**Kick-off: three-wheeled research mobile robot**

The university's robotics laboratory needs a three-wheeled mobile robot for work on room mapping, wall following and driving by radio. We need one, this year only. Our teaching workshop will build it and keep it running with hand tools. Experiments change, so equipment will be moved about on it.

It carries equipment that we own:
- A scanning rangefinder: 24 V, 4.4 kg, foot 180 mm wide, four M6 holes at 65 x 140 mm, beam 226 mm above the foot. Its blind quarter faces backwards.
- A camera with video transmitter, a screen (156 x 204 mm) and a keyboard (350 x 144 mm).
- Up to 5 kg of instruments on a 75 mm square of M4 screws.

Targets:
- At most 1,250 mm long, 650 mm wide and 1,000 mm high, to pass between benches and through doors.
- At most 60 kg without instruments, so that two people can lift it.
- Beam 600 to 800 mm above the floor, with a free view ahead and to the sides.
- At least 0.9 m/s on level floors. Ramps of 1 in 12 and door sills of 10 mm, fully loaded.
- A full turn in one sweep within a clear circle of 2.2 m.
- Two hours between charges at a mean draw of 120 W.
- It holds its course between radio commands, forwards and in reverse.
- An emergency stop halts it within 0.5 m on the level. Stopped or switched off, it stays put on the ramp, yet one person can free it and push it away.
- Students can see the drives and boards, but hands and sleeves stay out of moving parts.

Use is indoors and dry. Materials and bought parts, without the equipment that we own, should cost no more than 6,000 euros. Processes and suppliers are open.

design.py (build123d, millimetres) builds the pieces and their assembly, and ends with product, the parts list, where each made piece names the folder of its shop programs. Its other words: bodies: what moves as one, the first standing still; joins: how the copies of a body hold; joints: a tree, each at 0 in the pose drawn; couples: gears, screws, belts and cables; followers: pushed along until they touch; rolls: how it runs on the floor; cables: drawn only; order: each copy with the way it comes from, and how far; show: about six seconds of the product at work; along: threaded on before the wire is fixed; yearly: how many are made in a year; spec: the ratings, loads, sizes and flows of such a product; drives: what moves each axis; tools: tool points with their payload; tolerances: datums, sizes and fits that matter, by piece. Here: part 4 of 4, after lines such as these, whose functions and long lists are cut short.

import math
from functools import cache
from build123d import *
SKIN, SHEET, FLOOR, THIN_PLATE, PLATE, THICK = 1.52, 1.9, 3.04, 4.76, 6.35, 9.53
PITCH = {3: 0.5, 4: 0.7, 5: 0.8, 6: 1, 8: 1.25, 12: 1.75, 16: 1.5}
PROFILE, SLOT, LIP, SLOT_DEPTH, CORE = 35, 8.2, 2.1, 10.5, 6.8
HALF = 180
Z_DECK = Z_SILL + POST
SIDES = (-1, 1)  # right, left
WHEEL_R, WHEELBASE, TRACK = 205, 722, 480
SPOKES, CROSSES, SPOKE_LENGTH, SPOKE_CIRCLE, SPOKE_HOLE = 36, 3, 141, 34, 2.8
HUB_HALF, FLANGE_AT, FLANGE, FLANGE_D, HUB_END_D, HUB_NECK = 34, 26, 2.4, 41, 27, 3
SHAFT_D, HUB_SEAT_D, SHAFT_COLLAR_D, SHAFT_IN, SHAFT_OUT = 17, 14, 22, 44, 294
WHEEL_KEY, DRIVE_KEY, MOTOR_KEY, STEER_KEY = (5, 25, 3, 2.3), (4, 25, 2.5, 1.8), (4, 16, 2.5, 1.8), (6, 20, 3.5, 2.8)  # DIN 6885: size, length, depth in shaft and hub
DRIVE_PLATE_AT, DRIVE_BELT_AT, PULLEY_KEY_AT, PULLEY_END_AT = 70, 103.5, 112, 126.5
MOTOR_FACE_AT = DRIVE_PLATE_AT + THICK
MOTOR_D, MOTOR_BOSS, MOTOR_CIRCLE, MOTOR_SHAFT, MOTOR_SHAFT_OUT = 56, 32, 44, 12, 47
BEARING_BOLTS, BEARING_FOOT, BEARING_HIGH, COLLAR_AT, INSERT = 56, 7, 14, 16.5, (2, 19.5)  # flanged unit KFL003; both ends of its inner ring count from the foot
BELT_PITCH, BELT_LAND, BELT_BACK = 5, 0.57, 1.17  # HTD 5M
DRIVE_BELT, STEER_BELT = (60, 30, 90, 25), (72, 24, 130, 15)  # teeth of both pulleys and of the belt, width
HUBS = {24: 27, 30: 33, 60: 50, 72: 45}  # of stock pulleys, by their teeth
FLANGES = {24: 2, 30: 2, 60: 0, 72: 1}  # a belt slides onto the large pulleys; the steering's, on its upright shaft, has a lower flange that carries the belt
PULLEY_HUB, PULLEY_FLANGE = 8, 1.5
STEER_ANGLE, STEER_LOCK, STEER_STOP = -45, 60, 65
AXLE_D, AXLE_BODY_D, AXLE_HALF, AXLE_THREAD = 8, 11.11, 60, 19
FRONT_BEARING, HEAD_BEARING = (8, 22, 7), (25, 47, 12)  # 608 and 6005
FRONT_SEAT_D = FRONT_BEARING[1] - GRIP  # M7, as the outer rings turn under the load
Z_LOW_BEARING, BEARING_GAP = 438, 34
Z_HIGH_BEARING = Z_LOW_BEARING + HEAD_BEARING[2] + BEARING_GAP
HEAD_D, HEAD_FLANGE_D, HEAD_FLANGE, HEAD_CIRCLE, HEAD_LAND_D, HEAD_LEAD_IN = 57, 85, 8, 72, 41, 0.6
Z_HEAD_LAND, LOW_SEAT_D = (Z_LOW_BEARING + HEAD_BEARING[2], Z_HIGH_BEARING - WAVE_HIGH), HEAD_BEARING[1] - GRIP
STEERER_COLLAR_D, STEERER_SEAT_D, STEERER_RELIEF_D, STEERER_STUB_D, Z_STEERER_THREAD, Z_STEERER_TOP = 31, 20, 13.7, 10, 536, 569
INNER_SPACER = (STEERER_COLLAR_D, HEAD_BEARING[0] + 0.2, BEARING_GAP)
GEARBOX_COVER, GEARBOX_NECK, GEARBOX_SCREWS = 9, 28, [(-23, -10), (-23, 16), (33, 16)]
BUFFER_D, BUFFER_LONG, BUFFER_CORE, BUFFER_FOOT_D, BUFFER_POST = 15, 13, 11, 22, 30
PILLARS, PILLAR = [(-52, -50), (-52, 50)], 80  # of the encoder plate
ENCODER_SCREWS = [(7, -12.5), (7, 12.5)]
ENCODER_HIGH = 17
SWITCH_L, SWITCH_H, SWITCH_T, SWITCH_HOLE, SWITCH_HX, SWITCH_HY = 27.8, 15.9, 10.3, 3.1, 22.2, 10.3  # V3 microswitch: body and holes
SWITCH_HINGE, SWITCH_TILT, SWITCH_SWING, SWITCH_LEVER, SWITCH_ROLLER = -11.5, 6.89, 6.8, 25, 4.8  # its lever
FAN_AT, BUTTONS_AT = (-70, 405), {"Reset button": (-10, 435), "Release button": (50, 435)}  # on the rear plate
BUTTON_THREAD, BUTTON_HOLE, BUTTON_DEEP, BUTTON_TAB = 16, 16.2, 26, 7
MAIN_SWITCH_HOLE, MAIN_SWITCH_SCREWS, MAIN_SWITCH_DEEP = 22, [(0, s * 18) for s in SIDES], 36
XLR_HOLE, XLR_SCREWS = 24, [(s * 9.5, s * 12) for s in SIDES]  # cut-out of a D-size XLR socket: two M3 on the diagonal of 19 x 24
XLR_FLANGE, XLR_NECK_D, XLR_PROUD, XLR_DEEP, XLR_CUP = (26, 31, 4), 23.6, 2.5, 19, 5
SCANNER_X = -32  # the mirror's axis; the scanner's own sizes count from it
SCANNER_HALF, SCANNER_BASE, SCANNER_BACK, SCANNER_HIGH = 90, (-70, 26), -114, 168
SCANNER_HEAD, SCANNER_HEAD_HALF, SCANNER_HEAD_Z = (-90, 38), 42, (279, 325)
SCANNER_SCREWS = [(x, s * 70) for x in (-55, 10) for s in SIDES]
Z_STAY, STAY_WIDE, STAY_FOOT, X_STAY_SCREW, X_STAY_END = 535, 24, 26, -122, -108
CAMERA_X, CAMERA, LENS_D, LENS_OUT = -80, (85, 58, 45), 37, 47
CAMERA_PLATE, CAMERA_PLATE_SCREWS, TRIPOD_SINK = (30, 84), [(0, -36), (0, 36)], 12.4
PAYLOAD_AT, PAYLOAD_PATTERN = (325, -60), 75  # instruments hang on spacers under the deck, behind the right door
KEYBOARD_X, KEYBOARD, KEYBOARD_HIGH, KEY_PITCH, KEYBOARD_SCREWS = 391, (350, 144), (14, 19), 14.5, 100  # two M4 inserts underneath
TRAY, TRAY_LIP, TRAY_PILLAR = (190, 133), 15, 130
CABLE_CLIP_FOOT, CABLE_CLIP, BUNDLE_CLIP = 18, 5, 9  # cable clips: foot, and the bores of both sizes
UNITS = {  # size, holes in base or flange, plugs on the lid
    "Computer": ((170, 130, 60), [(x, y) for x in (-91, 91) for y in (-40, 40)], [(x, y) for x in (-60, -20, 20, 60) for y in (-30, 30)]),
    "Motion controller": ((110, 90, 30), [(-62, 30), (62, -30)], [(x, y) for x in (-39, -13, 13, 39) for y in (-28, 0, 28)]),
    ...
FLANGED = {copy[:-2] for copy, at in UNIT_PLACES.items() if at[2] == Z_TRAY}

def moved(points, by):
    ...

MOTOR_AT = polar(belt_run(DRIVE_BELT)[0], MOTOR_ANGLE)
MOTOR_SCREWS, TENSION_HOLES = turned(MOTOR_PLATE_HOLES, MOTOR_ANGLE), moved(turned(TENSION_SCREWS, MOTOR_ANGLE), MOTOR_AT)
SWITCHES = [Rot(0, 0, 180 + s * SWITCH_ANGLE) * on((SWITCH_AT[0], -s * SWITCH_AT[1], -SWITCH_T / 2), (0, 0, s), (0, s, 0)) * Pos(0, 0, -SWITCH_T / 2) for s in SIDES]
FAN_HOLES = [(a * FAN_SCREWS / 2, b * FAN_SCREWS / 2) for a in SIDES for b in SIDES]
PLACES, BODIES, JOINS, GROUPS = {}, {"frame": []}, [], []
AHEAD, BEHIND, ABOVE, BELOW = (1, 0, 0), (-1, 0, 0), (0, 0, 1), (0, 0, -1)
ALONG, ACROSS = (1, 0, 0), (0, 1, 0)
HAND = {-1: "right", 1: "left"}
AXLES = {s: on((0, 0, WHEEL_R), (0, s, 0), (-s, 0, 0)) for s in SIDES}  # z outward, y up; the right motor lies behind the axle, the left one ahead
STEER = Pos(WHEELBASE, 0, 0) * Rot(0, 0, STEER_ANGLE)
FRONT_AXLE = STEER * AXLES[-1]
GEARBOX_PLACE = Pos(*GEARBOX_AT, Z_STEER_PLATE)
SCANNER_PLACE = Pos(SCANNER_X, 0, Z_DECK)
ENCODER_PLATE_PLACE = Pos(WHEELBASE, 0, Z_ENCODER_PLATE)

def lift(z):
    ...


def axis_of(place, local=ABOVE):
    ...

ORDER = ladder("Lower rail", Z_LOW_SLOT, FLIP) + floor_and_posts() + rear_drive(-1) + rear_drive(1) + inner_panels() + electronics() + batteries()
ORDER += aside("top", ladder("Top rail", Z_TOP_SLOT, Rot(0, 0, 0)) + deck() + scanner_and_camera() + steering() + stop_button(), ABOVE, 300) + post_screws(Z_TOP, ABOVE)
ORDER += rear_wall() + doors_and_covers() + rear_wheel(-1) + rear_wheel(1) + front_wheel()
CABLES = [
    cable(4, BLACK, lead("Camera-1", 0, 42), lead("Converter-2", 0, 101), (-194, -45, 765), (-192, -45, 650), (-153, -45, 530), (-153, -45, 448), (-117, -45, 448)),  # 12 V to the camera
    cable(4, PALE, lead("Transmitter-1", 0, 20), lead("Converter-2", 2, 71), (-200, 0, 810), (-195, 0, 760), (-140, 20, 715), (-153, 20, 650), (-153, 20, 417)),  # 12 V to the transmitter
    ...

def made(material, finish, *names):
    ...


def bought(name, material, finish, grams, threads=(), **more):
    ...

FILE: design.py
def thread(d, start, end, male=False, pitch=None):
    return {"male": male, "d": d, "pitch": pitch or PITCH[d], "from": start, "to": end}


def tapped(d, points, start, end):
    return [thread(d, (*p, start), (*p, end)) for p in points]


def set_screw_hole(z, inside, outside):
    return [thread(4, (outside, 0, z), (inside, 0, z))]


def bought_pulley(belt, k, bore, grams, threads=()):
    flanges = ("no flanges", "one flange on the hub's side", "flanged")[FLANGES[belt[k]]]
    return bought(f"timing pulley HTD 5M, {belt[k]} teeth, {flanges}, {belt[3]} mm belt, hub {HUBS[belt[k]]} x {PULLEY_HUB}, bore {bore} with keyway", "aluminium 6061-T6", "aluminium", grams, threads)


def bought_belt(belt, grams):
    return bought(f"timing belt HTD 5M, {belt[3]} wide, endless, {belt[2] * BELT_PITCH} long, {belt[2]} teeth", "rubber", "black rubber", grams, flexible=True)


def bought_key(key, grams):
    return bought(f"parallel key DIN6885 A {key[0]}x{key[0]}x{key[1]}", "steel C45", "steel", grams)


def bought_pillar(d, across, length, grams):
    threads = [thread(d, (0, 0, 0), (0, 0, -8), True), *tapped(d, [(0, 0)], length, length - 12)]
    return bought(f"male-female hexagon standoff M{d} x {length}, {across} across flats, steel", "steel", "zinc steel", grams, threads)


def bought_screws(standard, lock, *sizes):
    return {f"Screw {size}{lock}": {"bought": f"{standard} {size}", "finish": "zinc steel"} for size in sizes}


def bought_unit(piece, name, finish, grams):
    return {piece: bought(name, "aluminium" if "plastic" not in finish else "PA6", finish, grams, () if piece in FLANGED else tapped(4, UNITS[piece][1], 0, 8))}


def hinge(name, on_body, place, **more):
    return {"name": name, "type": "hinge", "on": on_body, "moves": more.pop("moves", name), "at": tuple(place.position), "axis": more.pop("axis", ACROSS), **more}


# At the peak the gearhead gives 10 N m and the belt pulls 420 N of the 450 that it may; the brake asks 6 N m and 250 N, and holds twice what a 10% slope takes
DRIVE_UNIT = "planetary gear motor 56 mm, 24 V 90 W 3000 rpm, three stages 30:1, 10 N m (15 at the peak), radial load 600 N, with spring brake 0.2 N m, 500 line encoder and suppression"
# At its current limit the steering's gearbox gives 4 N m, and the belt pulls 209 N of the 270 that it may
STEER_UNIT = "spur gear motor 24 V 25 W 3000 rpm, 100:1, 4 N m, with suppression"
FLANGED_UNIT = "oval flanged bearing unit KFL003, shaft 17, sealed"
ENCODER_UNIT = "absolute hollow-shaft encoder 38 mm, bore 10, 12 bit, 5 V"
SCANNER_UNIT = "scanning laser rangefinder, 270 degrees, class 1, 24 V 20 W, with mirror motor and encoder"
CAMERA_UNIT = "colour CCD camera with C-mount lens, 12 V 3 W"
TRANSMITTER_UNIT = "video transmitter with aerial, 12 V 2 W"
SCREEN_UNIT = "open-frame flat screen 8.8 inch, 12 V 8 W"
STOP_UNIT = "emergency stop station 68 x 68, mushroom head, 2 NC, 24 V 3 A"
SWITCH_UNIT = "lever microswitch V3, roller lever 25 mm, 5 A 250 V"
BUTTON_UNIT = "panel push button 16 mm, momentary, flush, changeover, 3 A"
ORANGE, SLATE = "#d9670f paint", "#1c1c1e paint"

product = {
    "name": "Three-wheeled research mobile robot",
    "yearly": 1,
    "pieces": {
        **made("aluminium 6063-T6", "aluminium", "Top rail", "Lower rail", "Cross rail", "Post"),
        **made("aluminium 5052-H32", "aluminium", "Floor", "Deck", "Front panel", "Electronics tray", "Battery tray", "Battery strap", "Scanner stay", "Encoder plate"),
        **made("aluminium 5052-H32", "white paint", "Right panel", "Left panel", "Right door", "Left door", "Rear plate", "Right axle cover", "Left axle cover"),
        **made("aluminium 6061-T6", "aluminium", "Scanner plate", "Steering plate", "Axle plate", "Drive plate", "Motor plate", "Camera plate", "Limit finger", "Steering head", "Inner spacer", "Rear hub", "Front hub"),
        **made("acrylic", "clear", "Deck cover", "Nose cover", "Screen stand", "Side window", "Door window", "Rear window"),

        **made("steel C45", "blackened steel", "Stub shaft", "Hub sleeve", "Front axle", "Axle spacer", "Buffer post"),
        **made("structural steel S355", "#3a2a20 paint", "Fork crown", "Fork leg", "Dropout", "Steerer"),
        **made("felt", "grey felt", "Felt ring"),
        **made("foam", "black foam", "Battery pad"),
        **made("FR4", "green plastic", "Stop board"),
        "Rim": bought("bicycle rim ETRTO 305, 36 holes", "aluminium 6063-T6", "aluminium", 300),
        "Rim tape": bought("rim tape for a 305 rim", "rubber", "black rubber", 10),
        "Inner tube": bought("inner tube 47-305, Schrader valve", "rubber", "black rubber", 110),
        "Tyre": bought("bicycle tyre 47-305", "rubber", "#2a66b8 rubber", 420),
        "Spoke": bought(f"bicycle spoke 2 x {SPOKE_LENGTH}", "stainless steel 304", "stainless steel", 3.6, [thread(2, (SPOKE_LENGTH - 10, 0, 0), (SPOKE_LENGTH, 0, 0), True, 0.45)], flexible=True),
        "Nipple": bought("spoke nipple 2 x 12", "brass", "nickel", 1, [thread(2, (0, 0, -10), (0, 0, 2), False, 0.45)]),
        "Drive gearhead": bought(DRIVE_UNIT, "steel", "steel", 850, tapped(5, MOTOR_SCREWS, 0, -12)),
        "Drive motor": bought(DRIVE_UNIT, "steel", "black paint", 800),
        "Drive brake": bought(DRIVE_UNIT, "steel", "zinc steel", 150),
        "Drive encoder": bought(DRIVE_UNIT, "PA6", "black plastic", 40),
        "Drive motor shaft": bought(DRIVE_UNIT, "steel", "steel", 58),
        "Steering gearbox": bought(STEER_UNIT, "aluminium", "#2f6f9f paint", 600, tapped(5, GEARBOX_SCREWS, 0, -12)),
        "Steering motor": bought(STEER_UNIT, "steel", "zinc steel", 450),
        "Steering motor plug": bought(STEER_UNIT, "PA6", "#c0281e plastic", 8),
        "Steering motor shaft": bought(STEER_UNIT, "steel", "steel", 75),
        "Wheel pulley": bought_pulley(DRIVE_BELT, 0, SHAFT_D, 392, set_screw_hole(PULLEY_HUB / 2, 10.8, HUBS[60] / 2)),
        "Motor pulley": bought_pulley(DRIVE_BELT, 1, MOTOR_SHAFT, 134, set_screw_hole(PULLEY_HUB / 2, 7.8, HUBS[30] / 2)),
        "Steering pulley": bought_pulley(STEER_BELT, 0, STEERER_SEAT_D, 330),
        "Steering motor pulley": bought_pulley(STEER_BELT, 1, MOTOR_SHAFT, 57, set_screw_hole(PULLEY_HUB / 2, 7.8, HUBS[24] / 2)),
        "Drive belt": bought_belt(DRIVE_BELT, 43),
        "Steering belt": bought_belt(STEER_BELT, 36),
        "Wheel key": bought_key(WHEEL_KEY, 4.7),
        "Drive key": bought_key(DRIVE_KEY, 3),
        "Motor key": bought_key(MOTOR_KEY, 1.9),
        "Steering key": bought_key(STEER_KEY, 5.3),
        "Bearing housing": bought(FLANGED_UNIT, "zinc", "zinc steel", 110),
        "Bearing insert": bought(FLANGED_UNIT, "steel", "steel", 45, set_screw_hole(COLLAR_AT, SHAFT_D / 2, 12.5)),
        **{f"{name} bearing {ring} ring": {"bought": f"BEARING {size}"} for name, size in (("Head", 6005), ("Wheel", 608)) for ring in ("inner", "outer")},
        "Wave washer": bought("wave spring washer for bearing 6204, 46.6 x 39.2 x 0.6, 90 N", "spring steel", "bright steel", 2.35, flexible=True),
        "Shim ring": bought("shim ring 20 x 28 x 2, steel, DIN 988", "steel", "steel", 4.7),
        "Steering encoder": bought(ENCODER_UNIT, "aluminium", "black paint", 60, tapped(3, ENCODER_SCREWS, 0, 8)),
        "Encoder rotor": bought(ENCODER_UNIT, "brass", "nickel", 20, set_screw_hole(ENCODER_HIGH + 3, STEERER_STUB_D / 2, 9.5)),
        "Limit switch": bought(SWITCH_UNIT, "PBT", "black plastic", 6.1),
        "Limit lever": bought(SWITCH_UNIT, "stainless steel 304", "stainless steel", 0.84),
        "Rubber buffer": bought(f"rubber sleeve {BUFFER_D} x {BUFFER_CORE - 0.3} x {BUFFER_LONG}", "rubber", "black rubber", 1.4),
        "Scanner base": bought(SCANNER_UNIT, "aluminium", ORANGE, 2000, tapped(6, SCANNER_SCREWS, 0, 12)),
        "Scanner back": bought(SCANNER_UNIT, "aluminium", SLATE, 1200, [thread(4, *[(X_STAY_SCREW - SCANNER_X, s * (SCANNER_HALF - deep), Z_STAY - Z_DECK) for deep in (0, 9)]) for s in SIDES]),
        "Scanner spine": bought(SCANNER_UNIT, "aluminium", SLATE, 500),
        "Scanner head": bought(SCANNER_UNIT, "aluminium", ORANGE, 600, tapped(4, moved(CAMERA_PLATE_SCREWS, (CAMERA_X - SCANNER_X, 0)), SCANNER_HEAD_Z[1], SCANNER_HEAD_Z[1] - 8)),
        "Scanner mirror": bought(SCANNER_UNIT, "aluminium", "chrome", 60),
        "Camera": bought(CAMERA_UNIT, "aluminium", "#a9a39a paint", 220, [thread(6.35, (0, 0, 0), (0, 0, 7), False, 1.27)]),
        "Lens": bought(CAMERA_UNIT, "aluminium", "#c9c4ba paint", 70),
        "Lens glass": bought(CAMERA_UNIT, "glass", "#101418 plastic", 6),
        "Transmitter": bought(TRANSMITTER_UNIT, "ABS", "white plastic", 130),
        "Transmitter front": bought(TRANSMITTER_UNIT, "ABS", "#6a6660 plastic", 2),
        "Aerial": bought(TRANSMITTER_UNIT, "TPE", "black plastic", 6),
        "Screen": bought(SCREEN_UNIT, "aluminium", "aluminium", 350),
        "Screen gasket": bought(SCREEN_UNIT, "rubber", "black rubber", 8),
        "Screen glass": bought(SCREEN_UNIT, "glass", "#2c3a5c plastic", 90),
        "Keyboard": bought("compact keyboard, 101 keys, 5 V", "ABS", "#d8cfb4 plastic", 550, tapped(4, [(s * KEYBOARD_SCREWS, 0) for s in SIDES], 0, 10)),
        "Stop box": bought(STOP_UNIT, "ABS", "grey plastic", 60),
        "Stop lid": bought(STOP_UNIT, "ABS", "#e3b505 plastic", 65),
        "Stop collar": bought(STOP_UNIT, "PA6", "grey plastic", 10),
        "Stop button": bought(STOP_UNIT, "PA6", "#c0281e plastic", 15),
        "Battery": bought("sealed lead-acid battery 12 V 17 Ah, with terminal covers", "ABS", "#2b2b2e plastic", 5500),
        **bought_unit("Computer", "embedded computer with serial ports, 5 V 20 W", "black paint", 900),
        **bought_unit("Motion controller", "three-axis motion controller, 5 V 3 W", "grey paint", 200),
        **bought_unit("Converter", "isolated DC converter, 24 V in, 50 W, output set to 5 or 12 V", "aluminium", 180),
        **bought_unit("Terminal block", "distribution terminal block, two poles, 32 V 40 A, with one 15 A and four 5 A blade fuses", "grey plastic", 120),
        **bought_unit("Contactor", "contactor 30 A DC with mirror contact, coil 24 V 4 W", "black plastic", 200),
        **bought_unit("Fuse holder", "two-way fuse holder with a 30 A and a 7.5 A blade fuse", "black plastic", 60),
        **bought_unit("Gyro", "rate gyro, 5 V 1 W", "black paint", 120),
        **bought_unit("Amplifier", "H-bridge servo amplifier 24 V, 6 A, 12 A peak, with adjustable current limit and enable input", "black paint", 280),
        **bought_unit("Radio modem", "radio modem with built-in aerial, 12 V 3 W", "#8a8478 plastic", 160),
        "Fan": bought("fan 60 x 15, 12 V 1.5 W", "PBT-GF30", "black plastic", 45, tapped(4, FAN_HOLES, 0, 15)),
        "Main switch": bought("rotary main switch 24 V 32 A", "PA6", "#c0281e plastic", 60, tapped(4, MAIN_SWITCH_SCREWS, 0, 8)),
        "Charge socket": bought("panel charge socket XLR, D size, flange tapped M3, three touch-proof poles, 24 V 10 A", "zinc", "nickel", 35, tapped(3, XLR_SCREWS, 0, XLR_FLANGE[2])),
        **{name: bought(BUTTON_UNIT, "stainless steel 304", finish, 16, [thread(BUTTON_THREAD, (0, 0, 0), (0, 0, -15), True, 1)]) for name, finish in zip(BUTTONS_AT, ("blue paint", "stainless steel"))},
        "Button nut": bought("panel nut M16 x 1, 18 across flats", "brass", "nickel", 2.4, [thread(BUTTON_THREAD, (0, 0, 0), (0, 0, 3), False, 1)]),
        "Grommet": bought("rubber grommet for a 25 mm hole, 25 x 19, 2 mm panel", "rubber", "black rubber", 2.2, flexible=True),
        "Small grommet": bought("rubber grommet for a 20 mm hole, 20 x 15, 1.5 mm panel", "rubber", "black rubber", 1.9, flexible=True),
        "Cable clip": bought(f"self-adhesive cable clip for {CABLE_CLIP} mm, nylon", "PA6", "white plastic", 0.7),
        "Bundle clip": bought(f"self-adhesive cable clip for {BUNDLE_CLIP} mm, nylon", "PA6", "white plastic", 0.9),
        "Slot strip": bought("rubber glazing strip for slot 8, cut to length", "rubber EPDM", "grey rubber", 10),
        "Corner bracket": bought("die-cast corner bracket 35 x 35 x 28 for slot 8", "aluminium A380", "aluminium", 22),
        "Hammer nut": bought("hammer nut with leaf spring for profile 30, slot 8, M6, steel", "steel", "zinc steel", 3.4, tapped(6, [(0, 0)], 1.6, -4.2)),
        "Tray pillar": bought_pillar(6, 10, TRAY_PILLAR, 87),
        "Encoder pillar": bought_pillar(4, 7, PILLAR, 26),
        "Keyboard spacer": bought(f"aluminium round spacer 8 x {PROFILE}, for M4", "aluminium", "aluminium", 3.4),
        "Tripod screw": bought("countersunk socket screw 1/4-20 UNC x 3/8", "steel", "zinc steel", 2.8, [thread(6.35, (0, 0, -3), (0, 0, -9.5), True, 1.27)]),
        **bought_screws("ISO7380", ", thread lock", "M3x6", "M3x16", "M4x8", "M4x10", "M5x16", "M6x10", "M6x16", "M6x40"),
        **bought_screws("ISO7380", ", nylon patch", "M4x8", "M4x10", "M6x10", "M6x16"),
        **bought_screws("ISO7380", "", "M3x25"),
        **bought_screws("ISO4017", ", thread lock", "M5x20"),  # a spanner reaches them under the steering belt, to tension it
        **bought_screws("ISO4762", ", thread lock", "M8x40"),
        **bought_screws("ISO4762", ", nylon patch", "M4x45"),
        **{f"Washer M{d}": {"bought": f"ISO7089 M{d}"} for d in (3, 4, 5, 6, 8, 12)},
        **{f"Nylon washer M{d}": {"bought": f"NYLON M{d}"} for d in (3, 4, 6)},
        **{f"Lock nut M{d}": {"bought": f"ISO10511 M{d}"} for d in (3, 8, 12)},
        "Nut M3": {"bought": "ISO4032 M3"},
        "Steerer nut, thread lock": {"bought": "ISO4035 M16x1.5"},
        "Set screw, thread lock": {"bought": "ISO4026 M4x6"},
        "Clinch nut": {"bought": "CLINCH M4"},
        "Board standoff": {"bought": "STANDOFF M3x8"},
    },
    "bodies": BODIES,
    "joins": JOINS,
    "joints": [
        *[hinge(f"{HAND[s]} wheel", "frame", AXLES[s] * lift(TRACK / 2)) for s in SIDES],
        *[hinge(f"{HAND[s]} motor", "frame", AXLES[s] * Pos(*MOTOR_AT, MOTOR_FACE_AT)) for s in SIDES],  # the gearheads' output shafts
        hinge("steering", "frame", STEER * lift(Z_DECK), moves="fork", axis=ABOVE, range=[-STEER_LOCK - STEER_ANGLE, STEER_LOCK - STEER_ANGLE]),
        hinge("steering motor", "frame", GEARBOX_PLACE, axis=ABOVE),
        hinge("front wheel", "fork", FRONT_AXLE, axis=axis_of(STEER, ACROSS)),
        hinge("mirror", "frame", SCANNER_PLACE * lift(SCANNER_HEAD_Z[0]), axis=ABOVE),
        *[hinge(f"{HAND[s]} limit", "frame", ENCODER_PLATE_PLACE * place * Pos(SWITCH_HINGE, SWITCH_H / 2 + 0.25, SWITCH_T / 2), axis=axis_of(place, BELOW), range=[0, SWITCH_SWING]) for s, place in zip(SIDES, SWITCHES)],
    ],
    "followers": [{"joint": f"{HAND[s]} limit", "between": [f"Limit lever-{n}", "Limit finger-1"], "toward": -1} for n, s in enumerate(SIDES, 1)],
    "couples": [
        *[{"follows": f"{HAND[s]} motor", "drive": f"{HAND[s]} wheel", "between": [f"Motor pulley-{n}", f"Wheel pulley-{n}"], "belt": f"Drive belt-{n}", "ratio": DRIVE_BELT[0] / DRIVE_BELT[1]} for n, s in enumerate(SIDES, 1)],
        {"follows": "steering motor", "drive": "steering", "between": ["Steering motor pulley-1", "Steering pulley-1"], "belt": "Steering belt-1", "ratio": STEER_BELT[0] / STEER_BELT[1]},
    ],
    "drives": [
        *[{"joint": f"{HAND[s]} wheel", "by": [f"Drive gearhead-{n}", f"Drive motor shaft-{n}"], "rated": 8, "peak": 20, "speed": 300, "brake": True} for n, s in enumerate(SIDES, 1)],
        {"joint": "steering", "by": ["Steering gearbox-1", "Steering motor shaft-1"], "rated": 5, "peak": 12, "speed": 60},
        {"joint": "mirror", "by": ["Scanner head-1", "Scanner mirror-1"], "rated": 0.02, "peak": 0.05, "speed": 3600},  # the scanner runs this motor itself
    ],
    "rolls": {"along": AHEAD, "wheels": [["right wheel", "Tyre-1"], ["left wheel", "Tyre-2"], ["front wheel", "Tyre-3"]]},
    "tools": [{"on": "Deck-1", "at": (*PAYLOAD_AT, Z_DECK - SHEET), "payload_kg": 5}],
    # Rails
    #   24 V, 30 A: both batteries in series, through fuse and main switch to the terminal block
    #   24 V, 7.5 A: the second fuse of the holder, ahead of the switch, to the charge socket; from there through 1 A on the stop board to the release button
    #   24 V drive rail, 6.8 A rated and 17 A at the peak: 15 A fuse in the terminal block, contactor, then from amplifier to amplifier in 2 x 1.5 mm2
    #   24 V to the scanner, both converters and the stop board: a 5 A fuse each in the terminal block, 2 x 0.5 mm2
    #   24 V coil rail, 0.7 A: 2 A fuse on the stop board, then the contacts of its two relays in series; the controller reads its voltage, and stops the robot at 22.5 V
    #   5 V, 5 A: Converter-1, to the computer and the motion controller
    #   12 V, 1.5 A: Converter-2, to camera, transmitter, screen, radio modem and fan, each by its own cable
    # Loads and inputs, with the cables as they are named in CABLES
    #   right and left motor, 3.2 A, limited to 8 A: Amplifier-1 and -2, by "right motor" and "left motor"
    #   steering motor, 4.2 N m an ampere at its gearbox, 0.4 A, limited to 0.96 A: Amplifier-3, by "steering motor"; the amplifiers take their orders by the three "command" cables
    #   both brakes, 0.25 A each, and the contactor's coil, 0.17 A: outputs J5, J6 and J4 of the stop board, by "right brake", "left brake" and "contactor coil"
    #   stop button: J2 of the stop board, by "stop button"; each of its contacts lies in series with the coil of one force-guided relay, so that the contactor opens, the amplifiers lose their enable and the brakes close
    #   reset button: J7, by "both buttons"; after a stop, a watchdog trip, charging or switching on, only a fresh press of it pulls the relays in, and only if the stop button is out and the contactor and both relays have opened
    #   release button: J7 too; while it is held the brakes are lifted and the robot can be pushed, with the main switch off, the stop pressed or the controller dead
    #   charger's plug: J8, by "charge inhibit"; it holds the relays off
    #   both motor encoders, steering encoder, both limit switches and gyro: inputs of the motion controller, which feeds them 5 V in the same cables
    #   scanner, 0.9 A with its mirror motor: "24 V to the scanner", and "scanner data" to a serial port of the computer
    #   camera: "video" to the transmitter, "iris" to its lens; screen, keyboard, radio modem and motion controller: ports of the computer
    #   fan, 0.13 A: "12 V to the fan"
    "cables": CABLES,
    "order": GROUPS + ORDER,
    "show": [
        {"move": {"steering": -STEER_ANGLE, "mirror": 360}, "seconds": 1},
        {"move": {"roll": 700, "mirror": 1440}, "seconds": 2.5},
        {"move": {"steering": STEER_LOCK - STEER_ANGLE, "mirror": 1800}, "seconds": 1.2},
        {"move": {"steering": 0, "mirror": 2520}, "seconds": 1.8},
    ],
    "tolerances": {  # bearing seats, and what sets their preload
        "Front hub": {"features": [{"at": (FRONT_SEAT_D / 2, 0, s * (HUB_HALF - 3)), "size": "JS7"} for s in SIDES]},
        "Front axle": {"features": [{"at": (AXLE_D / 2, 0, s * (HUB_HALF - 3)), "size": "h6"} for s in SIDES]},
        "Steering head": {"features": [{"at": (LOW_SEAT_D / 2, 0, Z_LOW_BEARING + 6), "size": "JS7"}, {"at": (HEAD_BEARING[1] / 2, 0, Z_HIGH_BEARING + 6), "size": "H7", "position": 0.05},
                                       *[{"at": (HEAD_LAND_D / 2 + 1, 0, z), "place": 0.05} for z in Z_HEAD_LAND]]},
        "Inner spacer": {"features": [{"at": (INNER_SPACER[0] / 2 - 1, 0, BEARING_GAP), "place": 0.1}]},  # with the head's land, it keeps the wave washer within 0.2 of its height
        "Steerer": {"features": [{"at": (HEAD_BEARING[0] / 2, 0, Z_HIGH_BEARING), "size": "h6"}]},
        "Stub shaft": {"features": [{"at": (-SHAFT_D / 2, 0, z), "size": "h6"} for z in (DRIVE_PLATE_AT, HALF)]},
    },
    "spec": {"grams": 48000, "volts": 24, "watts": 120, "run_hours": 2},
}
